# Gasoline relay aircraft, unmanned

## Who needs it, and why
- An integrator provides radio coverage at one customer's remote site, where masts can't be built.
- It needs an unmanned gasoline fixed-wing aircraft that circles for days with a communications relay.
- The integrator fits its own relay and exchanges a damaged wing or tail on site with hand tools.

## Goals
- Five days aloft, at 4,500 m and a cruise of 25 m/s.
- Payload of 4.5 kg, drawing 100 W at 24 V. Electrical supply for the whole aircraft: 165 W.
- Mass without fuel, relay aboard: 25.8 kg.
- Limit load 5 g. Controls effective up to 40 m/s.
- Lands on a runway or short grass at a sink of 1.4 m/s with empty tanks. Each ground contact under the body takes 2,600 N upward.
- Flies and stands in rain.
- The engine can be stopped from outside the aircraft and by radio.

## What it must fit
- The relay: 430 mm long, case 130 × 110 mm, foot with four M5 threads on 120 × 90 mm.
- The customer's car-top launch cradle: rated for 75 kg, holds the aircraft from below by one 10 mm ball-lock pin.
- Freight boxes 2,740 mm long inside.

## Making and cost
- Two aircraft a year.
- The maker is a small metal and plastics workshop with hand assembly. It can't lay up structural laminates.
- Cost aim: $60,000 per aircraft without the relay.
- All special tooling together: $15,000.

## Design

## Five days on 37 kg of petrol

I size the aircraft for 66.7 kg at take-off. My mass estimate without fuel is 29.8 kg, which leaves 37 kg of petrol. Over 120 hours that is 308 g/h. At an assumed 350 g/kWh the engine may average 0.88 kW, alternator included, so drag decides the layout.

Load cases:
- **5 g:** lift is 66.7 × 9.81 × 5 = 3,270 N. Half of it acts 1.63 m out, so the wing root sees 2,660 N·m.
- **Tail at 40 m/s:** 980 Pa × 0.214 m² × 0.8 = 170 N.
- **Landing:** ½ × 29.8 × 1.4² = 29 J, and 2,600 N at a contact.

## Where wing joints, fuel and propeller go

| Question | Taken | Rejected |
|---|---|---|
| Wing in 2,740 mm boxes | Three panels, 7.32 m span | Two panels reach 5.3 m with a joiner; induced drag rises 1.9 times |
| Fuel | Two 27 L tanks in a round pod | The whole wing encloses only 44 L |
| Engine | Behind the pod, pushing | In the nose it takes the relay's place |
| Tail | One boom above the propeller | Twin booms add a second tube's drag |
| Ground gear | Short wheel and skid | Legs long enough for an upright propeller add drag for five days |
| Structure | Aluminium, foam, formed sheet | Bought-in laminates are lighter, but their moulds would use up the tooling money |

The longest piece is an outer panel with its joiner, 2,585 mm.

## A metal spar in a foam wing

The centre caps are 7075-T6, thickest at the root. Their centroids lie 32.6 mm apart there, so each carries 2,660/0.0326 = 82 kN. The lower cap, 64 × 3.9 mm, sees 328 MPa. At the joiner screw, with the hole deducted and no help from the socket, it sees 41 kN/115 mm² = 357 MPa. The alloy yields near 500.

The joiner is solid at the break: 1,084 N·m over a section modulus of 3,150 mm³ gives 344 MPa.

The panels' foam cores hold 0.4 mm polycarbonate skins; the ailerons' skins are 0.3 mm aluminium. Slots lighten the wing cores but stay within 12 mm width, because over 18 mm the skin would wrinkle at about 4 g.

## Hanging pod and tail from one pylon

Two 1.5 mm plates of 7075 stand 44 mm apart. They carry the wing on four M6 bolts, and the boom in two blocks 90 mm apart. The tail's 170 N puts 170 × 1,616/90 = 3.1 kN on the front block and 3.2 kN on the rear one. Aft, each plate ends in a tongue that passes tail load to the conical rear bulkhead.

The carbon boom is 30 mm across with a 1 mm wall. It sees 272 N·m/639 mm³ = 426 MPa. It passes 35 mm above the propeller's circle.

The pod is a 0.5 mm aluminium shell. A 24 × 10 mm keel takes ten of the landing gear's twelve screws; the wheel's last two go into a frame in the rear bulkhead.

## Landing with a propeller that hangs lower than the wheel

An upright blade reaches 28 mm below the wheel. For landing the engine stops, and the alternator, run as a motor, parks the propeller level.

The wheel sits 174 mm behind its pivot and the rubber stopper about 80 mm. So 2,600 N becomes 5.7 kN on the rubber and 3.1 kN on the pivot. The two 608 bearings take 1,300 N each, close to their static rating of about 1,370 N. The arm swings 9°, a 27 mm stroke, which I estimate absorbs 30 J.

## Moving the surfaces

One servo type drives all five surfaces and the throttle. An aileron at 40 m/s needs 980 Pa × 0.068 m² × 0.050 m × 0.33 = 1.1 N·m. An 18 mm arm on a 28 mm horn raises the servo's rated 0.8 N·m to 1.24, and its peak of 1.1 to 1.71. The rudder needs about the same as the aileron. Bought pin hinges carry the surfaces.

## Engine, air and current

The bought engine gives 4 kW at 7,000 rpm: 4,000/733 = 5.5 N·m, passed to the propeller without gearing. Its own crankshaft bearings take the thrust, and four silicone isolators hold it.

The pylon's intake feeds a shroud round the cylinder. I estimate 1.7 kW of heat into 0.045 m³/s, which warms sea-level air by 31 K.

The relay takes 100 W; avionics, ignition, pump and fuel valve take 28 W. Of 165 W, 37 W remain for servos, injector, lights and charging. The alternator is rated at 250 W.

## Processes for two aircraft a year

| Pieces | Material | Process, and what it asks |
|---|---|---|
| Wing and tail cores | Foam | Routed from both sides |
| Wing and fixed tail skins, nose | PC | Vacuum formed; the nose needs draft at its rim |
| Engine fairing | PPSU | Vacuum formed; bears petrol and heat |
| Tank halves | HDPE | Vacuum formed; 3° draft, welding flange |
| End bulkheads | 5052-H32 | Spun; round, with bend radii |
| Shell | 5052-H32 | Laser-cut, rolled, welded |
| Longerons, centre bulkhead, centre webs | 5052-H32 | Laser-cut and folded; 7075 would crack |
| Spar caps, pylon plates | 7075-T6 | Routed or laser-cut |
| Wing block, joiners, gear | 7075-T6 | Milled |
| Boom sleeve | 7075-T6 | Turned |
| Posts, boom blocks | 6061-T6 | Milled |
| Wing tips, pylon fairing, tail fittings | PA12 | Sintered; no tool |
| Relay's lid | Plywood | Laser-cut |
| Exhaust | 304 steel | Bent tube, welded flange |

Spinning, forming and sintering avoid press tools and injection moulds, which two aircraft a year can't repay. Aluminium fittings that carry load through glue are anodised; the shell is painted.

## Leads and hoses

Keyed blind-mate plugs sit at the wing seat, the boom root and both wing breaks; the joints' screws keep them together. Leads run above the tanks and up the pylon. Each tank has its own filler, vent and pick-up. A twin valve draws on one tank at a time and alternates, since the tanks lie 346 mm apart and uneven emptying would shift the balance. Air from the pylon sweeps vapour out through two drain masts.

## Building and opening it

1. Bond keel, longerons and centre bulkhead into the shell; fit the pylon and the skid.
2. Slide a tank in from each end, then screw in the end bulkheads. The wheel follows, as its bracket is also screwed to the rear one.
3. Fit engine, avionics, relay and fairings.
4. Join boom and tail, centre panel, outer panels.

For service, the front bulkhead comes out after nose, lid, both switches and eight screws. For the rear one, exhaust, propeller, engine fairing and the wheel's arm come off first, then eight screws and the four frame screws. Leads and hoses that run to or through either one are undone too.

## Check against the brief

| Target | Verdict |
|---|---|
| Five days | To be tested; 0.88 kW is a hard average, and the excess mass costs fuel. The drag at cruise has to be worked out first |
| 4,500 m | Missed at first: at 67 kg and 25 m/s the lift coefficient is 1.36, close to stall, so the first part is flown lower; the rest is to be tested. Does that serve the buyer, as a larger wing costs mass and drag? |
| 25 m/s cruise | To be tested; 305 mm pitch × 7,000 rpm is 35.6 m/s, which leaves 30% for slip. A 203 mm pitch would end at 23.7 m/s |
| 4.5 kg relay, 100 W, 24 V | Fit and supply met: the four M5 screws match, the nose clears the case by about 6 mm at rest, and the 24 V output gives 5 A. The plywood lid's strength under the relay at 5 g is to be tested, and its flex worked out, as the case may then touch the nose |
| 165 W | To be tested at cruise speed; rated 250 W |
| 25.8 kg without fuel | Missed: estimated 29.8 kg, the price of aluminium. Will the buyer take that, or pay for laminates and their moulds? |
| 75 kg cradle, 10 mm pin | Met: 67 kg, 10.1 mm socket |
| 5 g | To be tested; caps and joiner stay below yield, but bonds are unproved. Over 18 mm slots the skins would wrinkle at about 4 g. Over the 12 mm ones it takes 4 × (18/12)² = 9 g if the skin's edges are held stiffly, and 4/7 of that, 5.1 g, if they turn on the thin stringers. The wing block and the aileron servos' wells leave wider gaps, where the skin may wrinkle sooner, so stiffeners must be bonded under it there |
| Controls at 40 m/s | Missed in part: the boom bends so far that the elevators weaken, and it must grow thicker. The servos are to be tested; 1.24 N·m rated against 1.1 |
| Sink 1.4 m/s | To be tested; 29 J against 30 at the wheel. The skid absorbs only about 15 J, so it must land wheel first until the skid gets a longer stroke, which is still to be sized. Short grass is to be tried too, as the wheel is only 60 mm across |
| 2,600 N at a contact | Missed in part: the thin belly is expected to yield in a narrow band beside the keel, so it is inspected after such a landing. A second sheet must be bonded in there; its thickness has to be worked out, and it adds mass |
| Rain | To be tested; switches are sealed and nose vents have gauze |
| Engine stop | Met: outside switch and radio relay, in series |
| 2,740 mm boxes | Met: 2,585 mm |
| Exchange with hand tools | Met for removal: wing panels and tailplane unscrew; boom and fin come off as one piece. Not shown for spare panels: end ribs and plugs are bonded while mated to their own neighbour, so a shared gauge must be made to line them up |
| $60,000 and $15,000 tooling | Not costed; spun, formed, laser-cut and sintered pieces serve both, but the two totals must be known before release |

Two more trade-offs remain. The slim boom bends about 120 mm at the tailplane under 170 N, which weakens the tail at high speed. It must grow thicker, so that the elevators stay effective at 40 m/s; the diameter has to be worked out, and it takes from the gap over the propeller. Its sleeve already fills 34 of the 44 mm between the pylon's plates, so these must move apart. And if the propeller stops near upright, it strikes the ground. So the maker drills its four screw holes at the engine, with the blades level where compression stops it; whether it rests there without the alternator's help is to be tested. The model draws the holes at 45° to the blades, as their true angle comes from the engine.

The model that follows doesn't have the thicker boom with its wider pylon, the belly sheet, the skid's longer stroke and the wing skin's stiffeners yet. All four hold up its release, and so do the buyer's two answers and the two cost totals.

design.py (build123d, millimetres) builds the pieces and their assembly, and ends with product, the parts list, where each made piece names the folder of its shop programs. Its other words: bodies: what moves as one, the first standing still; joins: how the copies of a body hold; joints: a tree, each at 0 in the pose drawn; stops: copies that meet at the end of a range; loops: pins that close a linkage; cables: drawn only; order: each copy with the way it comes from, and how far; show: about six seconds of the product at work; bends: pressed aside as the other moves; yearly: how many are made in a year; spec: the ratings, loads, sizes and flows of such a product; drives: what moves each axis; tools: tool points with their payload; balances: it walks, flies, swims or balances. Part 1 of 5:

FILE: design.py
"""A gasoline relay aircraft for five days aloft. x runs along the span to port, y aft from the nose, z up."""

import functools
import math
from typing import NamedTuple

from build123d import *



PORT, STARBOARD = SIDES = (1, -1)
UPPER, LOWER = 1, -1
GLUE = 0.1  # bond line
AXIS_Z = 280

# Wing. Its origin lies on the spar, in the chord plane. Places along the chord are fractions of it
HALF_SPAN, BREAK_X, PANEL_GAP, TIP_WIDTH = 3660, 1220, 0.4, 20
ROOT_CHORD, TIP_CHORD, ROOT_THICK, TIP_THICK = 360, 180, 42.4, 20.8
WING_CAMBER = 0.034  # a thickened glider section
SPAR_Y, WING_Z = 933, 362
SPAR_U, REAR_SPAR_U, CORE_END_U, CABLE_GAP = 0.30, 0.65, 0.96, 13  # the leads lie ahead of the rear spar
SKIN, TRAILING_EDGE, SKIN_SEAM = 0.4, 1, GLUE
TAPE_T, TAPE_REACH = 0.15, 10  # glass tape laps both skins round each nose
# Filled resin beds the skins on the caps, and closes the trailing edges and the cores' bare ends
RIB_T, REAR_SPAR_D, REAR_SPAR_BORE, REAR_SPAR_Z, PIN_D, PIN_L = 2, 6, 4, 7, 3, 30
SPAR_TOP, SPAR_FOOT = 22, -4.2  # inner faces of the centre caps
CAP_WIDTH, CAP_TIP_WIDTH, OUTER_CAP_T = 44, 7, 2.5
CENTRE_CAP = {UPPER: (33, 30.9, 25), LOWER: (64, -8.1, -6.9)}  # width and outer face at the root, outer face at the break
OUTER_CAP = {UPPER: (22.5, 13.2), LOWER: (-4.4, -1.6)}  # inner face at the break and at the tip
WEB_T, WEB_GROOVE, WEB_SHORT = 0.5, 6.4, 0.3  # two webs close the outer caps to a box against twist
CHANNEL_GAP, CHANNEL_LEG, CHANNEL_R, CHANNEL_L = 32, 8, 0.5, 328  # pairs of channels close the centre caps to a box of 900 N m2
SOCKET_W, SOCKET_H, SOCKET_WALL, SOCKET_L = 40, 26, 1.5, 150
JOINER_L, JOINER_PLAY, JOINER_WEB, JOINER_FLANGE, JOINER_SOLID, JOINER_SCREW = 290, 0.3, 5, 2.5, 32, 133
BLOCK_W, BLOCK_END_H, BLOCK_RISE, BLOCK_KEY, BLOCK_GROOVE, BLOCK_HOLE = 50, 14, 25, (2.4, 4), (10, 6), 15
WING_BOLT_X, WING_BOLT_Y = 14, (-50, 48)
BAY_PITCH, BAY_RIB, BAY_R = 340, 8, 7  # the cores are slotted, as this foam (PVC, 150 kg/m3) is five times as dense as polystyrene
SLOT_W, TAIL_SLOT_W, STRINGER = 12, 30, 2.5  # over 12 mm the wing's skin stays smooth to a strain of 0.42%, which is 5.1 g, even if its edges turn
GROOVE_W, GROOVE_Z, SENSOR_GROOVE_Y, SENSOR_LANE_Y, BREAK_PLUG_Z = 8, 7, -54, -59, 10
PITOT_X, PITOT_L, PITOT_D, PITOT_Z, ADSB_X, ADSB_L = 600, 450, 6, -17, -600, 55

# Tail. Stations: place along the span, leading edge, chord
BOOM_D, BOOM_BORE, BOOM_Z, BOOM_Y = 30, 28, 330, (998, 3045)
TAIL_THICK, TAIL_SPAR_D, TAIL_SPAR_BORE = 0.08, 10, 8
TAILPLANE_Y, TAILPLANE_DROP, TAILPLANE_HALF = 2660, 32, 470
TAILPLANE_STATIONS = [(-TAILPLANE_HALF, 35, 205), (0, 0, 250), (TAILPLANE_HALF, 35, 205)]
TAILPLANE_SPAR_Y, TAILPLANE_SPAR_L, TAIL_BOLT_Y, HUB_W, TAIL_LEAD_X = 70, 900, (45, 135), 28, 24
FIN_Y, FIN_FOOT, FIN_TOP = 2945, -125, 470
FIN_STATIONS = [(FIN_FOOT, 57, 349), (0, 0, 412), (FIN_TOP, 204, 231)]
FIN_SPAR_U, FIN_SPAR_X, FIN_ROOT_HALF, FIN_ROOT_L = 0.33, (-100, 440), 26, 155
PATCH_AT, PATCH_SIZE, BEACON_U, BEACON_WALL = (255, 272), (100, 64, 4), 0.48, 3.2
SLEEVE_D, SLEEVE_L, BOSS_D, GLASS_PLY = 34, 132, 35, 0.2  # a glass ply keeps the boom's carbon off the sleeve
TAIL_PLUG_D, TAIL_PLUG_L, FIN_ROOT_WALL = 6.8, 14, 1.6

# Control surfaces and their servos
AILERON_U, AILERON_X, ELEVATOR_U, ELEVATOR_X, RUDDER_U, RUDDER_X = 0.77, (2200, 3560), 0.70, 32, 0.72, 45
AILERON_THROW, TAIL_THROW, THROTTLE_THROW = 20, 25, 45
HINGE_GAP, END_GAP, NOSE_LAND, NOSE_BEVEL, FLAP_CORE_SHORT = 0.7, 3, 2.6, 28, 8
HINGE_D, HINGE_L = 4, 14
ARM_R, HORN_R, ARM_T, SHAFT_TO_HINGE, ROD_L, BALL_W, LINK_L = 18, 28, 2, 56, 40, 6, 15
HORN_TANG, AILERON_SKIN = (9, 28), 0.3
SERVO_X, SERVO_W, SERVO_T, SERVO_OFFSET, SERVO_LUG, LUG_T = (5, 40), 30, 10, 7, (22, 19.5), 1.5
TRAY_X, TRAY_W, TRAY_R, TRAY_RIM, TRAY_FLOOR, COVER_T, COVER_SCREW = (-10, 46), 50, 4, -6.3, 1.2, 1.2, (8, 20)
PLUG_D, PLUG_L, PLUG_LEAD_IN = 12, 18, 0.8
LEAD_PLUG_GRIP = 0.04  # a lead's plug is this much thicker than its socket
SERVO_PLUG, BATTERY_PLUG, PLUG_DEPTH, WELL = (8, 3, 10), (10, 5, 16), 5, (18, 44)  # each servo's lead has its slack in a well beside the tray
SERVO_RATED, SERVO_PEAK, SERVO_SPEED = 0.8, 1.1, 500  # N m, and degrees a second

# Pod. Heights are above its axis
POD_R, SHELL_T, SHELL_Y, LAP = 178, 0.5, (510, 1210), 20
SEAM_ANGLE, SEAM_GAP = 8, 0.2  # the weld lies beside the keel
FLANGE_PLAY = 0.3  # the shell is trimmed to the girth of the spun bulkheads before it is welded; peelable sealant fills the play
NOSE_HALF_AXES, FAIRING_T = (180, 590), 0.7
NOSE_VENTS, NOSE_VENT_D = [(180, 45), (130, 470), (230, 470)], 32  # angle and station of the inlet and two outlets: 140 W warm the air by 12 K
COWL_PORT, COWL_HATCH, COWL_NOTCH = 64, 30, 48  # round the exhaust and its screws, over the spark plug, round the wheel's bracket
RIM_SEAL_T, RIM_SEAL_W, RIM_SEAL_Y, RIM_SEAL_ANGLES = 1.5, 5, 1193, (20, 172)  # nitrile sponge, squeezed to 1 under the engine fairing's lip
NOSE_SCREWS, COWL_SCREWS = range(22, 360, 45), (-150, -100, -50, 50, 100, 150)  # degrees from the top
BULKHEAD_T, BULKHEAD_BEND, DISH_Y, CONE_Y, CONE_END_R, CONE_FLANGE = 1, 4, 548, 1347, 70, 40
BULKHEAD_SCREW_Y = (537, 1180)  # either end of the fuel bay unscrews, and its tank slides out
CENTRE_BULKHEAD_Y, CENTRE_BULKHEAD_T, LID_R, LID_T = 892, 2, 174, 6
LUG_Z, LUG_L, LUG_BOLT_Y, LUG_BOLT_Z = (143, 168), 24, 905, 159  # the centre bulkhead hangs on the pylon by two lugs
LONGERON_T, LONGERON_FOOT, LONGERON_EDGE, LONGERON_SCREW_Y, LONGERON_SCREW_Z = 1.5, 151, 45, (995, 1140), 161
LONGERON_END = 1150  # short of the rear bulkhead's flange, so that the shell can flex between them
KEEL_W, KEEL_T = 24, 10
TANK_R, TANK_TOP, TANK_FOOT, TANK_HALF, TANK_T, TANK_DRAFT, TANK_CORNER = 170, 144, 160, 168, 1, 3, 16  # two of 27 L
TANK_FLANGE, TANK_SEAM, TANK_PORT = 4, 0.16, (-40, 60)  # the weld's flange, the melt between two, and each half's fitting
PAD_W, PAD_T, PAD_ANGLES, PAD_FROM_SEAM = 30, 12, (40, 160), 80  # each tank lies in two hoops of nitrile sponge, with its seam free
LINER_T, END_PAD_R, KEEL_PAD_L, BUFFER_R, BUFFER_ANGLES = 3, 140, 270, 161, (-130, -60, 60, 130)  # foam on bulkheads and keel, and buffers in the cone
GROMMET_D, DISH_GROMMET, PYLON_GROMMET_Y, CONE_GROMMET_R, CONE_GROMMET_ANGLE = 20, (12.5, 157), 940, 150, 6
HOSE_GROMMET_D, HOSE_GROMMET_AT = 10, (56, 156)
SWITCH_ANGLES, SWITCH_D = (79, 101), 6  # safety switch and main switch, in the avionics bay's wall
FILLER_Y, FILLER_ANGLE, FILLER_D, VENT_D = (600, 1140), 22, 10, 6  # each tank is filled from port and vents to starboard, within reach of the shell's mouths
DRAIN_Y, DRAIN_ANGLE, DRAIN_D, DRAIN_L = (870, 1120), 190, 6, 24  # masts lead spilt fuel and vapour from each bay, clear of the belly
VALVE_SIZE, VALVE_SCREW, VALVE_OUTLET = (50, 26, 30), 18, 6
# The engine fairing's inside: station, radius, height and half width of the hump over the cylinder
COWL_ROWS = [(1190, 179.1, 221, 58), (1210, 178.3, 219, 57.5), (1232, 170, 217, 57), (1262, 154, 214, 56.4), (1300, 136, 209, 55.6), (1360, 111, 200, 54.4),
             (1430, 88, 188, 53), (1490, 70, 172, 51), (1540, 55, 138, 44), (1575, 45, 96, 37)]

# Pylon. Its plan: station, half width
PYLON_PLAN = [(828, 0), (834, 12), (849, 22), (875, 29), (945, 32), (1040, 31.5), (1115, 28.3), (1158, 19), (1186, 6)]
PYLON_WALL, PYLON_SPLIT, PYLON_FOOT, PYLON_FLARE = 1.7, 985, 162, 20
INTAKE_W, INTAKE_H, INTAKE_Z = 44, 94, 249
INTAKE_LIP, INTAKE_END = 2, 865  # a short duct stiffens the opening
DUCT_ROWS = [(1030, 20, 206), (1085, 32, 214), (1140, 45, 220), (1189, 51, 222)]  # station, half width, top
FRAME_W, PLATE_T, PLATE_Y, PLATE_TOP = 44, 1.5, (871, 1117), 348
POST_T, POST_SCREW_Z = 16, 327
BOOM_BLOCK_Y, BOOM_BLOCK_T, BOOM_BLOCK_TOP, BOOM_SCREW_Z = (1016, 1106), 12, 352, 305
DECK_Z, DECK_T, DECK_BLOCK_X, DECK_LEAD_Y, DECK_BUSH_D = 298, 3, 5, 935, 14  # posts and boom blocks stand on the deck
BRACE_Y, BRACE_T, BRACE_Z, BRACE_BAR, BRACE_LEG = (908, BOOM_BLOCK_Y[1]), 8, (179, 292), 13, 8  # the rear one backs the plates' rear struts
# Each plate runs on aft as a gusset and a tongue, which hand the tail's load to a frame in the rear bulkhead
GUSSET_TOP, GUSSET_END, PLATE_SLOT_END, TONGUE_H, TONGUE_LEAD_IN = 215, 1178, 1168, 16, (5, 2)
TONGUE_SEAT_W, TONGUE_MOUTH_W, TONGUE_PLAY = 2, 7, 0.2  # each opening narrows to a seat above and below its tongue
PYLON_FRAME_Y, PYLON_FRAME_T, PYLON_FRAME_SCREWS = 1197, 8, (-3, 3)  # its screws in degrees from the top
PYLON_FRAME_EDGE = [(66, 158), (37, 158, 6), (31, 145, 4), (13, 145, 4), (13, 161, 6)]  # half its lower edge: x, height, corner radius

# Landing gear. Bracket and arms have their origin on the pivot
SKID_PIVOT_Y, WHEEL_PIVOT_Y, PIVOT_Z, GEAR_STROKE = 577, 1092, -194, 9
BRACKET_Y, BRACKET_FACE, BRACKET_SCREW, FORK_GAP, EAR_T, ARM_W = (-40, 116), 8, (6, 19), 20.5, 4.5, 20  # each bracket reaches under a bulkhead
BRACKET_TAIL_SCREW = 105  # two screws tie each bracket's tail: the skid's to the keel, the wheel's to a frame in the rear bulkhead
GEAR_FRAME_HALF, GEAR_FRAME_DEPTH, GEAR_FRAME_HOLLOW_R, GEAR_FRAME_T, GEAR_FRAME_DRAIN = 66, 14, 500, 8, 3
STOPPER_Y, SKID_STOPPER_Y, STOPPER_H, STOPPER_SQUEEZE, BUSH_D, PIVOT_D = (60, 100), (70, 90), 28, 0.5, 9, 6
AXLE, WHEEL_D, WHEEL_W, WHEEL_SHIM, CHEEK_T, BLADE_T, LANDING_LOAD = (174, -27), 60, 24, 0.5, 4.5, 6, 2600
AXLE_D, BEARING_D, BEARING_W = 8, 22, 7  # 608 bearings
LAUNCH_Y, LAUNCH_SCREW, LAUNCH_PIN_D = 882, 14.5, 10

# Engine. Its origin is the middle of its back plate
ISOLATOR_D, ISOLATOR_L, ISOLATOR_TAP, ISOLATOR_AT, FIREWALL_T, MOUNT_T = 25, 30, 9, (43, 35), 3, 3
ISOLATOR_SPACER = 8  # leaves the throttle's link 10 mm to rock in
# The baffle parts the engine bay, so that all the pylon's air passes through the shroud and its 0.14 m2 of fins: 0.045 m3/s take 1.7 kW at 25 m/s
BAFFLE_SEAL_PRESS = 0.35  # the seal's edge is this much larger all round than the fairing
BAFFLE_T, BAFFLE_GAP, BAFFLE_SEAL_T, BAFFLE_LAP, BAFFLE_GROMMETS = 0.8, 7, 1.5, 5, [(-52, 62), (-80, 0), (52, 62)]
SHROUD_HALF, SHROUD_Z, SHROUD_START, SHROUD_L, SHROUD_T, SHROUD_R = 39.5, (43, 148), 0.5, 92, 0.5, 10
COOLING_HALF, COOLING_PITCH, COOLING_T, COOLING_COUNT, PLUG_Y, INJECTOR_Y, HEAD_TOP = (38, 35), 3.5, 1.1, 26, 33, 10, 160
ENGINE_BOLT, CYLINDER_Y, NOSE_END, SHOULDER, FLANGE_Y = 18, 57, 150, 171, 204
INTAKE_FACE, THROTTLE_X, THROTTLE_Z, THROTTLE_BOLT, STATOR_BOLT_R = 22, -17, 122, 22, 14
EXHAUST_D, EXHAUST_WALL, EXHAUST_PORT, EXHAUST_DIP, EXHAUST_LEGS, EXHAUST_R, EXHAUST_BEND = 14, 1.5, (35, 114), 8, (93, 32), 28, 75
EXHAUST_FLANGE, EXHAUST_BOLT, EXHAUST_DEEP = (40, 22, 3), 14, 2
PROP_D, PROP_PITCH, PROP_HUB_D, PROP_HUB_T, PROP_BOLT_R, PROP_WASHER_T = 559, 305, 42, 20, 14.5, 4
STARTER_L, STARTER_BASE, STARTER_TIP_R, STARTER_HOLE, STARTER_NUT = 28, 8, 7, 10.5, (19.5, 5.3)
PROP_BLADE = [(18, 20, 12), (45, 31, 9), (90, 44, 6.5), (140, 48, 5), (190, 42, 4), (240, 30, 3), (268, 19, 2), (PROP_D / 2, 9, 1)]  # radius, chord, thickness
# Units on the engine plate: x, z, width, height, length, and the half pitch of their two screws
ENGINE_UNITS = {"Ignition": (-54, 0, 26, 34, 48, (0, 9)), "Header tank": (54, 0, 26, 34, 70, (0, 9)), "Fuel pump": (0, -56, 60, 26, 28, (18, 0))}

# Avionics bay, seen from the front: x, z, width, length, height, and half pitches of the screws
BAY_UNITS = {"Autopilot": (0, 25, 70, 44, 24, (40, 0)), "Power unit": (-108, 22, 56, 110, 26, (0, 60)),
             "Engine controller": (98, 52, 50, 70, 20, (0, 40)), "Radio": (112, -48, 36, 56, 14, (0, 33)), "Satellite modem": (-104, -82, 40, 46, 16, (0, 28))}
BOARD_AT, BOARD_SIZE, BOARD_T, BOARD_CORNER = (0, 95), (110, 70), 1.6, 3
BOARD_HOLES = [(x, y) for x in (-50, 0, 50) for y in (-30, 30)]
BOARD_PLUGS = {"supply": (-38, -21), "pulses": (0, -21), "relay": (17, -21), "switch": (27, -21), "engine": (39, -21), "tail": (-28, 21), "throttle": (0, 21), "wing": (28, 21)}
STANDOFF_L, UNIT_FLANGE, SPACER_L, LID_BOLT_R = 6, 2, 35, 166
LID_BOLT_ANGLES = (15, 40, 70, 110, 140, 165)  # on both sides, from the top; closest where the payload's moment pulls and presses
LID_WASHER_D, LID_WASHER_T = 12, 1  # ISO 7093 washers on both faces keep spacers and screws from sinking into the plywood
PAYLOAD_WASHER_D, PAYLOAD_WASHER_T = 15, 1.2  # ISO 7093, under the payload's screws
LID_HOLES, LID_HOLE_D, LID_WINDOW = [(92, 108), (-92, 108), (0, -92)], 24, (92, 144, 68)  # for the leads, and for the cooling air
PAYLOAD_FOOT, PAYLOAD_BOLT, HELIX_AT, WHIP_AT = (150, 120, 12), (60, 45), (55, 95), (0, 76)
# Payload and battery stand far forward: with empty tanks the aircraft balances at 37% of its mean chord, 12% ahead of its neutral point.
# A lighter payload is made up to 4.5 kg
PAYLOAD_SIZE, PAYLOAD_NECK = (130, 110, 190), 240
BATTERY, BATTERY_REACH, RACK_DROP = (135, 112, 26, (72, 45)), 290, 64  # width, length, height, half pitches of the screws; from the lid; under the axis
RACK_HALF, RACK_DEPTH, RACK_T, RACK_R, RACK_TAB, RACK_SCREW_Z = 59, (60, 10), 1, 1, 18, (17, 51)

# Places that follow from the sizes
CENTRE_END = BREAK_X - PANEL_GAP / 2 - RIB_T
OUTER_START, OUTER_END = BREAK_X + PANEL_GAP / 2 + RIB_T, HALF_SPAN - TIP_WIDTH
SPAR_MID = (SPAR_TOP + SPAR_FOOT) / 2
BORE_R, BULKHEAD_R = POD_R - SHELL_T - GLUE, POD_R - SHELL_T - FLANGE_PLAY
INNER_Y = (DISH_Y + 3, SHELL_Y[1] - CONE_FLANGE - 1)
DISH_DEPTH = DISH_Y - BULKHEAD_T - SHELL_Y[0]
CONE_DEPTH = CONE_Y - BULKHEAD_T - SHELL_Y[1]
MOUNT_Y = CONE_Y + ISOLATOR_SPACER + ISOLATOR_L
ENGINE_Y = MOUNT_Y + MOUNT_T + BAFFLE_T
BLOCK_FOOT, SLEEVE_START = SPAR_FOOT - BLOCK_KEY[0], SPAR_Y + WING_BOLT_Y[1] + POST_T / 2
TRAY_TOP, SOCKET_SEAT = SERVO_T / 2 + TRAY_FLOOR, PLUG_D + GLUE
PLATE_X = FRAME_W / 2 + PLATE_T
POST_TOP = WING_Z + BLOCK_FOOT
TANK_Y = (CENTRE_BULKHEAD_Y - LINER_T - 1 - TANK_HALF, CENTRE_BULKHEAD_Y + CENTRE_BULKHEAD_T + LINER_T + 1 + TANK_HALF)
PITCH = {2: 0.4, 3: 0.5, 4: 0.7, 5: 0.8, 6: 1, 8: 1.25, 10: 1.5}
X, Y, Z = Vector(1, 0, 0), Vector(0, 1, 0), Vector(0, 0, 1)
FROM_BASE, FROM_TOP = (Align.CENTER, Align.CENTER, Align.MIN), (Align.CENTER, Align.CENTER, Align.MAX)


# ---------------------------------------------------------------- Drawing aids

def sin(degrees):
    return math.sin(math.radians(degrees))


def cos(degrees):
    return math.cos(math.radians(degrees))


def tan(degrees):
    return math.tan(math.radians(degrees))


def between(a, b, share):
    return a + (b - a) * share


def corners(x, y):
    """The two or four places at plus and minus x and y."""
    return sorted({(i * x, k * y) for i in (-1, 1) for k in (-1, 1)})


def seat(origin, z_dir, x_dir=None):
    """The place of a part whose own z points along z_dir."""
    return Plane(origin=tuple(origin), x_dir=x_dir, z_dir=z_dir).location


def spot(place, x=0, y=0, z=0):
    return (place * Pos(x, y, z)).position


def way(place, direction=Z):
    return spot(place, *direction) - place.position


def radial(angle):
    """Outward from the pod's axis, at an angle from the top toward port."""
    return Vector(sin(angle), 0, cos(angle))


def outline(points, radius=0):
    """A face in XY through (x, y) or (x, y, corner radius)."""
    face = Face(Wire.make_polygon([Vector(p[0], p[1]) for p in points]))
    for p in points:
        if r := p[2] if len(p) > 2 else radius:
            face = face.fillet_2d(r, [face.vertices().sort_by_distance((p[0], p[1], 0))[0]])
    return face if face.normal_at().Z > 0 else -face


def oblong(x0, x1, y0, y1, radius=0):
    return outline([(x0, y0), (x1, y0), (x1, y1), (x0, y1)], radius)


def disc(x, y, d):
    return Face(Wire.make_circle(d / 2, Plane((x, y, 0))))


def strip(a, b, width, radius):
    """A groove's outline from a to b."""
    a, b = Vector(a[0], a[1]), Vector(b[0], b[1])
    across = Z.cross((b - a).normalized()) * (width / 2)
    return outline([(p.X, p.Y) for p in (a - across, b - across, b + across, a + across)], radius)


def channel(half, height, t, r):
    """A folded channel's section in YZ: its back lies on z = 0, and its legs stand up."""
    half_section = [(half - t, t, r), (half - t, height), (half, height), (half, 0, r + t)]
    return Plane.YZ * outline([*half_section, *((-y, *rest) for y, *rest in half_section[::-1])])


def rod(start, direction, d, length):
    return Solid.make_cylinder(d / 2, length, Plane(origin=tuple(start), z_dir=direction))


def turned(profile):
    """A solid about Z from (radius, z) corners."""
    return Solid.revolve(Plane.XZ * outline(profile), 360, Axis.Z)


class Bore(NamedTuple):
    """A drilled hole. A tapped one has the tap drill's d."""
    at: tuple
    along: tuple
    d: float
    depth: float
    tap: float = 0
    tap_depth: float = 0
    reamed: bool = False
    countersink: float = 0

    def solid(self):
        r, top = self.d / 2, (self.tap or self.d) / 2
        mouth = [(self.countersink / 2, -1), (self.countersink / 2, 0), (r, self.countersink / 2 - r)] if self.countersink else [(top, -1)]
        thread = [(top, self.tap_depth), (r, self.tap_depth)] if self.tap else []
        return seat(self.at, self.along) * turned([(0, -1), *mouth, *thread, (r, self.depth), (0, self.depth + r / tan(59))])

    def thread(self):
        end = Vector(self.at) + Vector(self.along) * self.tap_depth
        return {"male": False, "d": self.tap, "pitch": PITCH.get(self.tap, 1), "from": list(self.at), "to": list(end)}


def tapped(at, along, size, depth):
    pitch = PITCH.get(size, 1)
    return Bore(tuple(at), tuple(along), round(size - pitch, 1), depth + 3 * pitch, size, depth)


def drill(bores):
    """Cuts these holes in the part being built."""
    add([bore.solid() for bore in bores], mode=Mode.SUBTRACT)


class Pocket(NamedTuple):
    """A routed recess in a core, open on one side, or through (side 0). Its floor may slope along x."""
    face: Face
    side: int = 0
    floor: float = 0
    slope: float = 0

    def solid(self):
        prism = Solid.extrude(Pos(0, 0, -60) * self.face, Z * 120)
        if not self.side:
            return prism
        return prism.split(Plane(origin=(0, 0, self.floor), z_dir=Vector(-self.slope, 0, 1) * self.side), Keep.TOP)

    def mirrored(self):
        return self._replace(face=self.face.mirror(Plane.YZ), slope=-self.slope)


def rout(pockets):
    """Cuts these pockets in the part being built."""
    add([pocket.solid() for pocket in pockets], mode=Mode.SUBTRACT)


def both_sides(pockets):
    return [*pockets, *(pocket.mirrored() for pocket in pockets)]


def smooth(rows, x):
    """The row at x, on curves through the rows that never overshoot them."""
    rates = [[(v - u) / (b[0] - a[0]) for u, v in zip(a, b)] for a, b in zip(rows, rows[1:])]
    slopes = [rates[0], *([2 * p * q / (p + q) if p * q > 0 else 0 for p, q in zip(a, b)] for a, b in zip(rates, rates[1:])), rates[-1]]
    k = min(max(sum(row[0] <= x for row in rows) - 1, 0), len(rows) - 2)
    h = rows[k + 1][0] - rows[k][0]
    t = (x - rows[k][0]) / h
    if not 0 <= t <= 1:
        return [a + rate * t * h for a, rate in zip(rows[k], rates[k])]
    return [(1 + 2 * t) * (1 - t) ** 2 * a + t * (1 - t) ** 2 * h * p + t * t * (3 - 2 * t) * b + t * t * (t - 1) * h * q
            for a, b, p, q in zip(rows[k], rows[k + 1], slopes[k], slopes[k + 1])]


def curve(points):
    return Edge.make_spline(points, parameters=list(range(len(points))))


# ---------------------------------------------------------------- Flying surfaces

class Surface:
    """A wing or tail surface along x, through stations (x, leading edge, chord, thickness)."""

    def __init__(self, stations, camber=0):
        self.stations, self.camber = stations, camber

    def station(self, x):
        a, b = self.stations[:2] if x <= self.stations[1][0] else self.stations[1:]
        return [between(p, q, (x - a[0]) / (b[0] - a[0])) for p, q in zip(a[1:], b[1:])]

    def y(self, x, u):
        edge, chord, _ = self.station(x)
        return edge + u * chord

    def u(self, x, y):
        edge, chord, _ = self.station(x)
        return (y - edge) / chord

    def point(self, x, u, side, inset=0):
        """On the upper or lower face, or on the mean line (side 0), or inset from the face."""
        edge, chord, thick = self.station(x)

        def at(w):
            v = w * w
            half = 5 * thick * (0.2969 * w - 0.126 * v - 0.3516 * v ** 2 + 0.2843 * v ** 3 - 0.1036 * v ** 4) + v * TRAILING_EDGE / 2
            return Vector(x, edge + v * chord, self.camber * chord * v * (1 - v) * (5 - 2.1 * v) + side * half)

        w = math.sqrt(u)
        return at(w) - X.cross((at(w + 1e-4) - at(w - 1e-4)).normalized()) * (side * inset) if inset else at(w)

    def height(self, x, y, side):
        return self.point(x, self.u(x, y), side).Z

    def points(self, x, side, inset=0, end=1):
        return [self.point(x, end * (k / 16) ** 2, side, inset) for k in range(17)]

    def section(self, x, inset=0, end=1):
        top, bottom = (self.points(x, side, inset, end) for side in (UPPER, LOWER))
        bottom[-1] = Vector(x, top[-1].Y, bottom[-1].Z)
        return Wire([curve(top), Edge.make_line(top[-1], bottom[-1]), curve(bottom)])

    def skin_section(self, x, side):
        outer, inner = self.points(x, side), self.points(x, side, SKIN)
        seam = Z * (side * SKIN_SEAM / 2)
        outer[0], inner[0], inner[-1] = outer[0] + seam, inner[0] + seam, Vector(x, outer[-1].Y) + seam
        return Wire([curve(outer), Edge.make_line(outer[-1], inner[-1]), curve(inner), Edge.make_line(inner[0], outer[0])])

    def tape_section(self, x):
        end = TAPE_REACH / self.station(x)[1]
        inner, outer = ([self.point(x, end * (k / 8) ** 2, UPPER if k > 0 else LOWER, -out) for k in range(-8, 9)] for out in (GLUE, GLUE + TAPE_T))
        return Wire([curve(outer), Edge.make_line(outer[-1], inner[-1]), curve(inner), Edge.make_line(inner[0], outer[0])])

    def spans(self, x0, x1):
        """The straight-tapered lengths between x0 and x1."""
        return [(x0, 0), (0, x1)] if x0 < 0 < x1 else [(x0, x1)]

    def lofted(self, section, x0, x1):
        cuts = [x0]
        for a, b in self.spans(x0, x1):
            count = math.ceil((b - a) / 260)
            cuts += [between(a, b, (k + 1) / count) for k in range(count)]
        return Solid.make_loft([section(x) for x in cuts], ruled=True)

    def body(self, x0, x1, inset=0, end=1):
        return self.lofted(lambda x: self.section(x, inset, end), x0, x1)

    def core(self, x0, x1, end=CORE_END_U):
        return self.body(x0, x1, SKIN + GLUE, end)

    def skin(self, x0, x1, side):
        return self.lofted(lambda x: self.skin_section(x, side), x0, x1)

    def line(self, u, offset=0):
        """y along the span of a line at a fraction of the chord."""
        return lambda x: self.y(x, u) + offset


class Flap:
    """A control surface: a flat-sided wedge behind a hinge on the mean line. Its x is the hinge, its y points aft."""

    def __init__(self, surface, u, x0, x1, horn, hinges, open_tip=False, skin=SKIN):
        self.surface, self.horn, self.open_tip, self.skin = surface, horn, open_tip, skin
        start, end = surface.point(x0, u, 0), surface.point(x1, u, 0)
        edge = [surface.point(x, 1, 0) for x in (x0, x1)]
        self.plane = Plane(origin=start, x_dir=end - start, z_dir=(end - start).cross(edge[0] - start))
        self.length = (end - start).length
        self.edge = [self.plane.to_local_coords(p) for p in edge]
        self.skew = (self.edge[1].X - self.length) / self.edge[1].Y if open_tip else 0
        self.slope = (surface.point(x0, u, UPPER).Z - start.Z - TRAILING_EDGE / 2) / self.edge[0].Y
        self.hinges = [between(40, self.length - 50, k / (hinges - 1)) for k in range(hinges)]

    def chord(self, x):
        a, b = self.edge
        return between(a.Y, b.Y, (x - a.X) / (b.X - a.X))

    def half(self, x, y, inset=0):
        return TRAILING_EDGE / 2 + self.slope * (self.chord(x) - y) - inset

    def profile(self, x):
        """The core's upper corners (y, z): nose land, end of the bevel, trailing edge."""
        inset, back = self.skin + GLUE, self.chord(x) - FLAP_CORE_SHORT
        shoulder = (HINGE_GAP + (self.half(x, 0, inset) - NOSE_LAND) * tan(NOSE_BEVEL)) / (1 + self.slope * tan(NOSE_BEVEL))
        return [(HINGE_GAP, NOSE_LAND), (shoulder, self.half(x, shoulder, inset)), (back, self.half(x, back, inset))]

    def end(self, y):
        return self.length + self.skew * y

    def slot(self):
        return oblong(self.horn - ARM_T / 2 - GLUE, self.horn + ARM_T / 2 + GLUE, HORN_TANG[0] - 1.2, HORN_TANG[1] + 1.2, 1.05)

    def skin_place(self, side):
        """Where the flat skin's underside lies."""
        inset = self.skin if side == UPPER else 0
        origin, along, aft = (Vector(x, y, side * self.half(x, y, inset)) for x, y in ((0, 0), (1, 0), (0, 1)))
        return seat(origin, (along - origin).cross(aft - origin), along - origin)

    def plan(self, x, y):
        p = self.plane.from_local_coords((x, y, 0))
        return p.X, p.Y

    def notch(self, open_root=False):
        x0, x1 = -END_GAP - 60 * open_root, self.length + END_GAP + 60 * self.open_tip
        return outline([self.plan(x, y) for x, y in ((x0, -HINGE_GAP), (x1, -HINGE_GAP), (x1, 160), (x0, 160))], 3.5)

    def own_bores(self):
        return [Bore((x, HINGE_GAP, 0), (0, 1, 0), HINGE_D, HINGE_L) for x in self.hinges]

    def fixed_bores(self, side=PORT):
        place = self.place(side)
        return [Bore(tuple(spot(place, x, -HINGE_GAP)), tuple(way(place, -Y)), HINGE_D, HINGE_L) for x in self.hinges]

    def place(self, side=PORT):
        """On the starboard side the same piece lies turned over."""
        return seat(flipped(self.plane.origin, side), flipped(self.plane.z_dir, side) * side, flipped(self.plane.x_dir, side))

    def linkage(self):
        """The servo lies inboard of the horn, as deep as puts its cover flush with the lower skin."""
        pivot, axis = self.plane.from_local_coords((self.horn, 0, 0)), self.plane.x_dir
        aft = Z.cross(axis).normalized()
        up = axis.cross(aft)
        middle = pivot - aft * (SHAFT_TO_HINGE + SERVO_OFFSET) - axis * sum(TRAY_X) / 2
        rise = self.surface.height(middle.X, middle.Y, LOWER) - TRAY_RIM + COVER_T - pivot.Z
        return Linkage(pivot, pivot + up * rise - aft * math.sqrt(SHAFT_TO_HINGE ** 2 - rise ** 2), -axis, aft, up, -self.plane.z_dir, HORN_R)


def flipped(vector, side):
    return Vector(side * vector.X, vector.Y, vector.Z)


SERVO_SOCKET = seat((SERVO_X[1] - PLUG_DEPTH, -SERVO_OFFSET, 0), X, Y)


class Linkage(NamedTuple):
    """A servo arm, a horn, and the pushrod between them. At neutral, arm and horn are parallel."""
    pivot: Vector
    shaft: Vector
    inward: Vector  # along the shaft, toward the servo's case
    aft: Vector
    up: Vector  # toward the tray's floor
    arm: Vector
    horn: float

    def on(self, place, side=PORT):
        return Linkage(*(spot(place, *flipped(p, side)) for p in self[:2]), *(way(place, flipped(v, side)) for v in self[2:6]), self.horn)

    def tray(self):
        return seat(self.shaft - self.aft * SERVO_OFFSET, self.up, self.inward)

    def case(self):
        return seat(self.shaft, self.inward.cross(self.aft), self.inward)

    def output(self):
        return seat(self.shaft, -self.arm, self.inward)

    def eyes(self):
        """The middles of both balls: the servo's, then the horn's."""
        return [p + self.arm * r - self.inward * (ARM_T + BALL_W) / 2 for p, r in ((self.shaft, ARM_R), (self.pivot, self.horn))]

    def rod_way(self):
        servo_end, horn_end = self.eyes()
        return (horn_end - servo_end).normalized()

    def hatch(self, room):
        tray = self.tray()
        x0, x1, y = TRAY_X[0] - room, TRAY_X[1] + room, TRAY_W / 2 + room
        return outline([tuple(spot(tray, *p))[:2] for p in ((x0, -y), (x1, -y), (x1, y), (x0, y))], TRAY_R + room)

    def pocket(self):
        return Pocket(self.hatch(GLUE), LOWER, self.shaft.Z + TRAY_TOP + GLUE)

    def well(self):
        x0, x1, y = TRAY_X[1] - 1, TRAY_X[1] + WELL[0], WELL[1] / 2
        return Pocket(outline([tuple(spot(self.tray(), *p))[:2] for p in ((x0, -y), (x1, -y), (x1, y), (x0, y))], BAY_R))

    def plug(self):
        return self.case() * SERVO_SOCKET


def wing_station(x, chord, thick):
    return x, -SPAR_U * chord, chord, thick


WING = Surface([wing_station(-HALF_SPAN, TIP_CHORD, TIP_THICK), wing_station(0, ROOT_CHORD, ROOT_THICK), wing_station(HALF_SPAN, TIP_CHORD, TIP_THICK)], WING_CAMBER)
TAILPLANE, FIN = (Surface([(*s, TAIL_THICK * s[2]) for s in stations]) for stations in (TAILPLANE_STATIONS, FIN_STATIONS))
AILERON = Flap(WING, AILERON_U, *AILERON_X, horn=260, hinges=4, skin=AILERON_SKIN)
ELEVATOR = Flap(TAILPLANE, ELEVATOR_U, ELEVATOR_X, TAILPLANE_HALF, horn=100, hinges=3, open_tip=True)
RUDDER = Flap(FIN, RUDDER_U, RUDDER_X, FIN_TOP, horn=85, hinges=3, open_tip=True)
REAR_SPAR_Y = WING.y(BREAK_X, REAR_SPAR_U)
BREAK_PLUG_Y = REAR_SPAR_Y - CABLE_GAP
TAIL_LEAD_Y, BEACON_Y = ELEVATOR.linkage().tray().position.Y, FIN.y(FIN_TOP, BEACON_U)
CORE_SPANS = {"centre": (-CENTRE_END, CENTRE_END), "outer": (OUTER_START, OUTER_END), "tailplane": (-TAILPLANE_HALF, TAILPLANE_HALF), "fin": (FIN_FOOT, FIN_TOP)}
SKIN_SPANS = {**CORE_SPANS, "centre": (-CENTRE_END - RIB_T, CENTRE_END + RIB_T), "outer": (OUTER_START - RIB_T, OUTER_END - 0.2)}
SURFACES = {"centre": WING, "outer": WING, "tailplane": TAILPLANE, "fin": FIN}


def centre_cap_half(side, x):
    return between(CENTRE_CAP[side][0], CAP_WIDTH, abs(x) / CENTRE_END) / 2


def outer_cap_half(x):
    return between(CAP_WIDTH, CAP_TIP_WIDTH, (x - OUTER_START) / (OUTER_END - OUTER_START)) / 2


def outer_cap_slope(side):
    return (OUTER_CAP[side][1] - OUTER_CAP[side][0]) / (OUTER_END - OUTER_START)


def outer_cap_z(x, side):
    """The inner face."""
    return OUTER_CAP[side][0] + outer_cap_slope(side) * (x - OUTER_START)


def spar_middle(x):
    return (outer_cap_z(x, UPPER) + outer_cap_z(x, LOWER)) / 2


def bay_ends(x0, x1):
    count = max(round((x1 - x0) / BAY_PITCH), 1)
    pitch = (x1 - x0 + BAY_RIB) / count
    return [(x0 + k * pitch, x0 + (k + 1) * pitch - BAY_RIB) for k in range(count)]


def bays(x0, x1, front, back, widest=SLOT_W):
    """Rows of lightening slots between two lines. Stringers and ribs of foam carry the skins."""
    slots = []
    for ends in bay_ends(x0, x1):
        widths = [back(x) - front(x) + STRINGER for x in ends]
        count = math.ceil(max(widths) / (widest + STRINGER) - 0.001)
        for k in range(count):
            fore_edge, aft_edge = ([(x, front(x) + width * (k + far) / count - STRINGER * far) for x, width in zip(ends, widths)] for far in (0, 1))
            slots.append(Pocket(outline(fore_edge + aft_edge[::-1], min(BAY_R, 0.45 * (min(widths) / count - STRINGER)))))
    return slots


def level(y):
    return lambda x: y


def cable_y(x):
    return min(REAR_SPAR_Y, WING.y(x, REAR_SPAR_U)) - CABLE_GAP


def beside_spar(edge, room=0):
    return lambda x: edge * (outer_cap_half(x) + room)


SOCKET_END, AILERON_SERVO_X = OUTER_START + SOCKET_L + 4, AILERON.linkage().shaft.X
WEB_ROWS = [(SOCKET_END + BAY_RIB, AILERON_SERVO_X - TRAY_X[1] - WELL[0] - BAY_RIB), (AILERON_SERVO_X + 20, OUTER_END - 20)]  # bays that lay the spar's sides bare
CHANNEL_BAYS = bay_ends(BLOCK_W / 2 + BAY_RIB, CENTRE_END - SOCKET_L - 4 - BAY_RIB / 2)


def groove(a, b, width, floor):
    return Pocket(strip(a, b, width, min(3.1, width / 2 - 0.05)), UPPER, floor)


def plug_pocket(x, outward):
    return groove((x - 10 * outward, BREAK_PLUG_Y), (x + outward * 32, BREAK_PLUG_Y), PLUG_D + 1, BREAK_PLUG_Z - PLUG_D / 2 - 0.5)


@functools.cache
def core_pockets(panel):
    """All that is routed out of a core"""
    spar_floor, spar_room = REAR_SPAR_Z - REAR_SPAR_D / 2 - GLUE, REAR_SPAR_D / 2 + 0.2 + STRINGER
    if panel == "centre":
        end, first, last = CENTRE_END + 10, BLOCK_W / 2 + BAY_RIB, CENTRE_END - 36
        caps = [Pocket(outline([(x, k * (centre_cap_half(side, x) + 0.2)) for k in (1, -1) for x in (-k * end, 0, k * end)]), side, z - side * GLUE)
                for side, z in ((UPPER, SPAR_TOP), (LOWER, SPAR_FOOT))]
        front, back = ((lambda x, k=k: k * (centre_cap_half(UPPER, x) + 0.2 + STRINGER)) for k in (-1, 1))
        bands = [(WING.line(0, 11), level(SENSOR_LANE_Y - STRINGER)), (level(SENSOR_LANE_Y), level(SENSOR_LANE_Y + SLOT_W)), (level(SENSOR_LANE_Y + SLOT_W + STRINGER), lambda x: front(x) - 1),
                 (back, level(REAR_SPAR_Y - spar_room - SLOT_W - STRINGER)), (level(REAR_SPAR_Y - spar_room - SLOT_W), level(REAR_SPAR_Y - spar_room)),
                 (level(REAR_SPAR_Y + spar_room), WING.line(0.91))]
        half = [Pocket(oblong(CENTRE_END - SOCKET_L - 4, end, -SOCKET_W / 2 - GLUE, SOCKET_W / 2 + GLUE, 3.5)), plug_pocket(CENTRE_END, -1),
                *(Pocket(oblong(a, b, -CHANNEL_GAP / 2 - GLUE, CHANNEL_GAP / 2 + GLUE, 3.5)) for a, b in CHANNEL_BAYS), *(slot for band in bands for slot in bays(first, last, *band))]
        return [*caps, *both_sides(half), groove((-end, REAR_SPAR_Y), (end, REAR_SPAR_Y), REAR_SPAR_D + 0.4, spar_floor),
                Pocket(oblong(-BLOCK_W / 2 - GLUE, BLOCK_W / 2 + GLUE, WING_BOLT_Y[0] - 13, WING_BOLT_Y[1] + 13, 3.5)),
                groove((20 - CENTRE_END, BREAK_PLUG_Y), (CENTRE_END - 20, BREAK_PLUG_Y), GROOVE_W, GROOVE_Z), groove((0, WING_BOLT_Y[1]), (0, BREAK_PLUG_Y + 1), 2 * GROOVE_W, GROOVE_Z),
                groove((ADSB_X, SENSOR_GROOVE_Y), (PITOT_X, SENSOR_GROOVE_Y), GROOVE_W, GROOVE_Z)]
    if panel == "outer":
        x0, x1, first = OUTER_START - 10, OUTER_END + 10, OUTER_START + 36
        nose, rear, rise = WING.line(0, 10), WING.line(REAR_SPAR_U, -spar_room), spar_middle(1) - spar_middle(0)
        ahead, lane = (WING.line(REAR_SPAR_U, -spar_room - room) for room in (SLOT_W + STRINGER, SLOT_W))  # the leads' groove has its own row of slots, and cuts no stringer
        caps = [Pocket(outline([(x, k * (outer_cap_half(x) + 0.2)) for k in (1, -1) for x in (x0, x1)[::k]]), side, outer_cap_z(0, side) - side * GLUE, outer_cap_slope(side))
                for side in (UPPER, LOWER)]
        webs = [Pocket(outline([(x, beside_spar(edge, room)(x)) for room, k in ((0, 1), (WEB_GROOVE, -1)) for x in (x0, x1)[::k]], 3.1), LOWER, spar_middle(0) + 0.3, rise) for edge in (1, -1)]
        socket = Pocket(outline([(x, beside_spar(k, WEB_GROOVE)(x)) for k in (1, -1) for x in (x0, SOCKET_END)[::k]], 3.5))
        return [*caps, *webs, socket, plug_pocket(OUTER_START, 1), AILERON.linkage().pocket(), AILERON.linkage().well(), Pocket(AILERON.notch()),
                groove((x0, WING.y(x0, REAR_SPAR_U)), (x1, WING.y(x1, REAR_SPAR_U)), REAR_SPAR_D + 0.4, spar_floor),
                groove((x0, cable_y(x0)), (x1, cable_y(x1)), GROOVE_W, GROOVE_Z),
                *bays(first, SOCKET_END, nose, beside_spar(-1, WEB_GROOVE + STRINGER)), *bays(first, SOCKET_END, beside_spar(1, WEB_GROOVE + STRINGER), ahead),
                *bays(first, SOCKET_END, lane, rear),
                *(bay for row in WEB_ROWS for sides in ((nose, beside_spar(-1)), (beside_spar(1), ahead), (lane, rear)) for bay in bays(*row, *sides)),
                *bays(OUTER_START + 12, AILERON_X[0] - 16, WING.line(REAR_SPAR_U, spar_room), WING.line(0.91))]
    spar_floor, spar_room, hinge_room = -TAIL_SPAR_D / 2 - GLUE, TAIL_SPAR_D / 2 + 0.2 + STRINGER, HINGE_GAP + HINGE_L + 4
    if panel == "tailplane":
        servo, last, reach = ELEVATOR.linkage(), TAILPLANE_HALF - 10, TAILPLANE_SPAR_L / 2 + 4
        half = [Pocket(servo.hatch(GLUE)), servo.well(), groove((0, TAIL_LEAD_Y), (servo.shaft.X - 30, TAIL_LEAD_Y), GROOVE_W, -3),
                *bays(servo.shaft.X + 18, last, level(TAILPLANE_SPAR_Y + spar_room), TAILPLANE.line(ELEVATOR_U, -hinge_room), TAIL_SLOT_W),
                *bays(HUB_W / 2 + BAY_RIB, last, TAILPLANE.line(0, 9), level(TAILPLANE_SPAR_Y - spar_room), TAIL_SLOT_W)]
        return [*both_sides(half), Pocket(elevator_notch()), Pocket(hub_plan(GLUE)), groove((-reach, TAILPLANE_SPAR_Y), (reach, TAILPLANE_SPAR_Y), TAIL_SPAR_D + 0.4, spar_floor)]
    servo, (foot, head) = RUDDER.linkage(), fin_spar_ends()
    along, lead = (head - foot).normalized() * 4, fin_lead_way()
    ahead, behind = (fin_spar_line(k * (spar_room + 0.5)) for k in (-1, 1))
    above, below, top, past_servo = FIN_ROOT_HALF + BAY_RIB, -FIN_ROOT_HALF - BAY_RIB, FIN_TOP - 14, servo.shaft.X + 32
    fields = [(above, top, FIN.line(0, 13), ahead), (past_servo, top, behind, FIN.line(RUDDER_U, -hinge_room)), (above, past_servo - BAY_RIB, behind, FIN.line(0.52)),
              (FIN_FOOT + 10, below, FIN.line(0, 13), ahead), (FIN_FOOT + 10, below, behind, FIN.line(0.9)), (below + BAY_RIB, -1, level(FIN_ROOT_L + BAY_RIB), FIN.line(0.9))]
    return [Pocket(fin_root_plan(GLUE)), Pocket(RUDDER.notch()), servo.pocket(), servo.well(), groove(tuple(foot - along), tuple(head + along), TAIL_SPAR_D + 0.4, spar_floor),
            *(groove(a, b, 7, -3) for a, b in lead), Pocket(patch_place() * oblong(-54, 54, -33, 33, 3.5), UPPER, -PATCH_SIZE[2] / 2 - GLUE),
            *(slot for field in fields for slot in bays(*field, TAIL_SLOT_W))]


def flap_pockets(flap):
    """The horn's slot; the tail's control surfaces are lightened too"""
    rows = [] if flap is AILERON else [(12, flap.horn - 12), (flap.horn + 12, flap.length - 12)]
    return [Pocket(flap.slot()), *(slot for row in rows for slot in bays(*row, level(HINGE_GAP + HINGE_L + 4), lambda x: flap.chord(x) - 20, TAIL_SLOT_W))]


def elevator_notch():
    x, y = TAILPLANE_HALF + 20, lambda x: TAILPLANE.y(x, ELEVATOR_U) - HINGE_GAP
    return outline([(-x, y(x)), (0, y(0)), (x, y(x)), (x, 280), (-x, 280)])


def hub_plan(room):
    return oblong(-HUB_W / 2 - room, HUB_W / 2 + room, TAIL_BOLT_Y[0] - 10 - room, TAIL_BOLT_Y[1] + 10 + room, 4 + room)


def fin_root_plan(room):
    return oblong(-FIN_ROOT_HALF - room, FIN_ROOT_HALF + room, -40, FIN_ROOT_L + room, 4 + room)


def fin_spar_line(offset=0):
    return lambda x: between(FIN.y(0, FIN_SPAR_U), FIN.y(FIN_TOP, FIN_SPAR_U), x / FIN_TOP) + offset


def fin_spar_ends():
    return [Vector(x, fin_spar_line()(x)) for x in FIN_SPAR_X]


def fin_lead_way():
    """Grooves from the boom's end to the rudder servo, and by the patch antenna to the beacon."""
    start, fork, inlet = (FIN_ROOT_HALF - 8, BOOM_Y[1] - FIN_Y + 10), (50, 175), spot(RUDDER.linkage().tray(), TRAY_X[1] + 12)
    inside = spot(RUDDER.linkage().tray(), TRAY_X[1] - 8)
    return [(start, (58, start[1])), ((50, start[1] - 3), (50, inlet.Y + 4)), ((47, inlet.Y - 1), (inside.X, inside.Y)),
            ((fork[0] - 3, fork[1] - 1), (PATCH_AT[0] - 30, PATCH_AT[1] - 30)), ((PATCH_AT[0] + 30, BEACON_Y), (FIN_TOP - BEACON_WALL, BEACON_Y))]


def patch_place():
    return Pos(*PATCH_AT) * Rot(0, 0, 12)


def core_bores(panel):
    """Seats of the hinges and of the beacon."""
    return {"centre": [], "outer": AILERON.fixed_bores(), "tailplane": ELEVATOR.fixed_bores() + ELEVATOR.fixed_bores(STARBOARD),
            "fin": [*RUDDER.fixed_bores(), Bore((FIN_TOP, BEACON_Y, 0), (-1, 0, 0), 5.1, 6)]}[panel]

def skin_openings(panel, side):
    """Hatches, notches and access holes, as seen from above."""
    lower = side == LOWER
    if panel == "centre" and lower:
        posts = [oblong(-FRAME_W / 2 - 1, FRAME_W / 2 + 1, y - POST_T / 2 - 1, y + POST_T / 2 + 1, 2) for y in WING_BOLT_Y]
        return [*posts, *(disc(s * (BREAK_X - JOINER_SCREW), 0, 11) for s in SIDES), *(disc(x, SENSOR_GROOVE_Y, 6) for x in (PITOT_X, ADSB_X))]
    if panel == "centre":
        return [disc(s * WING_BOLT_X, y, 11) for s in SIDES for y in WING_BOLT_Y]
    if panel == "outer":
        return [AILERON.notch(), *[AILERON.linkage().hatch(0.4)] * lower]
    if panel == "fin":
        return [fin_root_plan(0.3), RUDDER.notch(), *[RUDDER.linkage().hatch(0.4)] * lower]
    if lower:
        hatch = ELEVATOR.linkage().hatch(0.4)
        return [elevator_notch(), hatch, hatch.mirror(Plane.YZ), *(disc(0, y, 9) for y in TAIL_BOLT_Y)]
    return [elevator_notch(), *(disc(0, y, 5) for y in TAIL_BOLT_Y), *(disc(s * TAIL_LEAD_X, TAIL_LEAD_Y, 6) for s in SIDES)]


@functools.cache
def core(panel):
    with BuildPart() as part:
        add(SURFACES[panel].core(*CORE_SPANS[panel], end=0.8 if panel == "tailplane" else CORE_END_U))
        rout(core_pockets(panel))
        if core_bores(panel):
            drill(core_bores(panel))
    return part.part


@functools.cache
def skin(panel, side):
    with BuildPart() as part:
        add(SURFACES[panel].skin(*SKIN_SPANS[panel], side))
        rout([Pocket(face) for face in skin_openings(panel, side)])
    return part.part


def make_tape(panel, x0, x1):
    with BuildPart() as part:
        add(SURFACES[panel].lofted(SURFACES[panel].tape_section, x0, x1))
    return part.part


def flap_core(flap):
    def section(x):
        upper = flap.profile(x)
        return Face(Wire.make_polygon([(x, y, z) for y, z in upper] + [(x, y, -z) for y, z in upper[::-1]]))

    with BuildPart() as part:
        loft([section(0), section(flap.length + 20)], ruled=True)
        split(bisect_by=Plane(origin=(flap.length, 0, 0), z_dir=(1, -flap.skew, 0)), keep=Keep.BOTTOM)
        rout(flap_pockets(flap))
        drill(flap.own_bores())
    return part.part


def flap_skin(flap):
    """A flat skin; the same piece serves both faces."""
    root, tip, stretch = flap.profile(0)[1][0], flap.profile(flap.length)[1][0], math.hypot(1, flap.slope)
    back = flap.chord(flap.end(flap.chord(flap.length)))
    with BuildPart() as part:
        extrude(outline([(0, root), (flap.end(tip), tip), (flap.end(back), back * stretch), (0, flap.chord(0) * stretch)]), amount=flap.skin)
        extrude(oblong(flap.horn - 1.3, flap.horn + 1.3, HORN_TANG[0] - 1.5, HORN_TANG[1] + 1.5, 1.2), amount=flap.skin, mode=Mode.SUBTRACT)
    return part.part


# ---------------------------------------------------------------- Wing pieces

def make_centre_core():
    return core("centre")


def make_centre_upper_skin():
    return skin("centre", UPPER)


def make_centre_lower_skin():
    return skin("centre", LOWER)


def make_port_core():
    return core("outer")


def make_port_upper_skin():
    return skin("outer", UPPER)


def make_port_lower_skin():
    return skin("outer", LOWER)


def make_starboard_core():
    return mirror(make_port_core(), Plane.YZ)


def make_starboard_upper_skin():
    return mirror(make_port_upper_skin(), Plane.YZ)


def make_starboard_lower_skin():
    return mirror(make_port_lower_skin(), Plane.YZ)


def centre_cap_thickness(side):
    """At the root and at the break."""
    return [abs(z - (SPAR_TOP if side == UPPER else SPAR_FOOT)) for z in CENTRE_CAP[side][1:]]


CAP_BORES = [Bore((s * (BREAK_X - JOINER_SCREW), 0, 3), (0, 0, -1), 5.5, 4) for s in SIDES]


def centre_cap(side):
    """Flat inner face at z = 0; thickest at the root, where the wing bends most."""
    root, end = centre_cap_thickness(side)
    with BuildPart() as part:
        extrude(outline([(x, k * centre_cap_half(side, x)) for k in (1, -1) for x in (-k * CENTRE_END, 0, k * CENTRE_END)]), amount=root)
        extrude(Plane.XZ * outline([(-CENTRE_END, 0), (CENTRE_END, 0), (CENTRE_END, end), (0, root), (-CENTRE_END, end)]), amount=50, both=True, mode=Mode.INTERSECT)
        if side == LOWER:
            drill(CAP_BORES)
    return part.part


def make_centre_upper_cap():
    return centre_cap(UPPER)


def make_centre_lower_cap():
    return centre_cap(LOWER)


def make_outer_cap():
    length = OUTER_END - OUTER_START - 0.2
    with BuildPart() as part:
        extrude(outline([(0, -CAP_WIDTH / 2), (length, -CAP_TIP_WIDTH / 2), (length, CAP_TIP_WIDTH / 2), (0, CAP_WIDTH / 2)]), amount=OUTER_CAP_T)
    return part.part


def make_spar_web():
    """Flat in XY: x from the panel's root, y up. Bonded to the edges of both caps, and notched to half its height for the core's ribs."""
    def edge(x, side):
        return x - OUTER_START, outer_cap_z(x, side) + side * (OUTER_CAP_T - WEB_SHORT)

    bare = [(a + BAY_R, b - BAY_R) for a, b in [(OUTER_START, SOCKET_END), *(ends for row in WEB_ROWS for ends in bay_ends(*row))]]
    root, tip = OUTER_START + GLUE, bare[-1][1]
    with BuildPart() as part:
        with BuildSketch():
            add(outline([edge(root, LOWER), edge(tip, LOWER), edge(tip, UPPER), edge(root, UPPER)]))
            for (_, a), (b, _) in zip(bare, bare[1:]):
                add(oblong(a - OUTER_START, b - OUTER_START, spar_middle(b), 40, 2), mode=Mode.SUBTRACT)
        extrude(amount=WEB_T)
    return part.part


CHANNEL_HALF = (SPAR_TOP - SPAR_FOOT) / 2 - GLUE


def make_centre_web():
    """Its legs are bonded to the inner faces of both centre caps."""
    with BuildPart() as part:
        extrude(channel(CHANNEL_HALF, CHANNEL_LEG, WEB_T, CHANNEL_R), amount=CHANNEL_L / 2, both=True)
    return part.part


SOCKET_BORES = [Bore((JOINER_SCREW - (BREAK_X - CENTRE_END), 0, -SOCKET_H / 2), (0, 0, 1), 5.5, 3)]


def make_joiner_socket():
    with BuildPart() as part:
        with BuildSketch(Plane.YZ):
            Rectangle(SOCKET_W, SOCKET_H)
            Rectangle(SOCKET_W - 2 * SOCKET_WALL, SOCKET_H - 2 * SOCKET_WALL, mode=Mode.SUBTRACT)
        extrude(amount=SOCKET_L)
        drill(SOCKET_BORES)
    return part.part


JOINER_W, JOINER_H = SOCKET_W - 2 * SOCKET_WALL - JOINER_PLAY, SOCKET_H - 2 * SOCKET_WALL - JOINER_PLAY
JOINER_BORES = [tapped((-JOINER_SCREW, 0, -JOINER_H / 2), Z, 5, 12)]


def joiner_pockets():
    waist, wide = 5.5, JOINER_H / 2 - JOINER_FLANGE
    return [Plane.XZ * outline([(k * x, s * z, r) for s in (1, -1) for x, z, r in ((JOINER_SOLID, waist, 5.2), (75, wide, 0), (end, wide, 5.5))[::s]])
            for k, end in ((-1, JOINER_SCREW - 10), (1, JOINER_L / 2 - 6))]


def make_joiner():
    """Solid at the break, an I-beam toward its ends; bonded in the outer panel, screwed in the centre one."""
    end, top = JOINER_L / 2, JOINER_H / 2
    with BuildPart() as part:
        extrude(Plane.XZ * outline([(x * (end - a), z * (top - b)) for x, z in ((1, 1), (-1, 1), (-1, -1), (1, -1)) for a, b in ((0, 1), (3, 0))[::x * z]]),
                amount=JOINER_W / 2, both=True)
        for s in SIDES:
            for pocket in joiner_pockets():
                extrude(Pos(0, s * JOINER_WEB / 2) * pocket, amount=JOINER_W, dir=Y * s, mode=Mode.SUBTRACT)
        drill(JOINER_BORES)
    return part.part


RIB_BORES = [Bore((REAR_SPAR_Y, REAR_SPAR_Z, RIB_T), (0, 0, -1), PIN_D + 0.05, RIB_T + 1, reamed=True)]


def make_end_rib():
    """Flat in XY: x is aft, y is up."""
    section = Plane.YZ.offset(BREAK_X).to_local_coords(Face(WING.section(BREAK_X, SKIN + 2 * GLUE, CORE_END_U)))
    with BuildPart() as part:
        extrude(section, amount=RIB_T, dir=Z)
        with BuildSketch():
            with Locations((0, SPAR_MID)):
                Rectangle(JOINER_W + 0.4, JOINER_H + 0.4)
            with Locations((BREAK_PLUG_Y, BREAK_PLUG_Z)):
                Circle(PLUG_D / 2 + GLUE)
            with Locations((-45, 6), (45, 10)):
                SlotOverall(30, 16)
        extrude(amount=RIB_T, mode=Mode.SUBTRACT)
        drill(RIB_BORES)
    return part.part


# Heights over the block's feet, and half widths, of the seats of the lower and the upper cap
BLOCK_SEATS = [(BLOCK_KEY[0] + GLUE, centre_cap_half(LOWER, 0) + GLUE), (SPAR_TOP - GLUE - BLOCK_FOOT, centre_cap_half(UPPER, BLOCK_W / 2) + GLUE)]
BLOCK_H = BLOCK_SEATS[1][0] + BLOCK_KEY[1]
BLOCK_BORES = [*(Bore((s * WING_BOLT_X, y, BLOCK_END_H), (0, 0, -1), 6.6, BLOCK_END_H + 1) for s in SIDES for y in WING_BOLT_Y),
               Bore((0, WING_BOLT_Y[0], BLOCK_END_H), (0, 0, -1), SOCKET_SEAT, BLOCK_END_H + 1)]
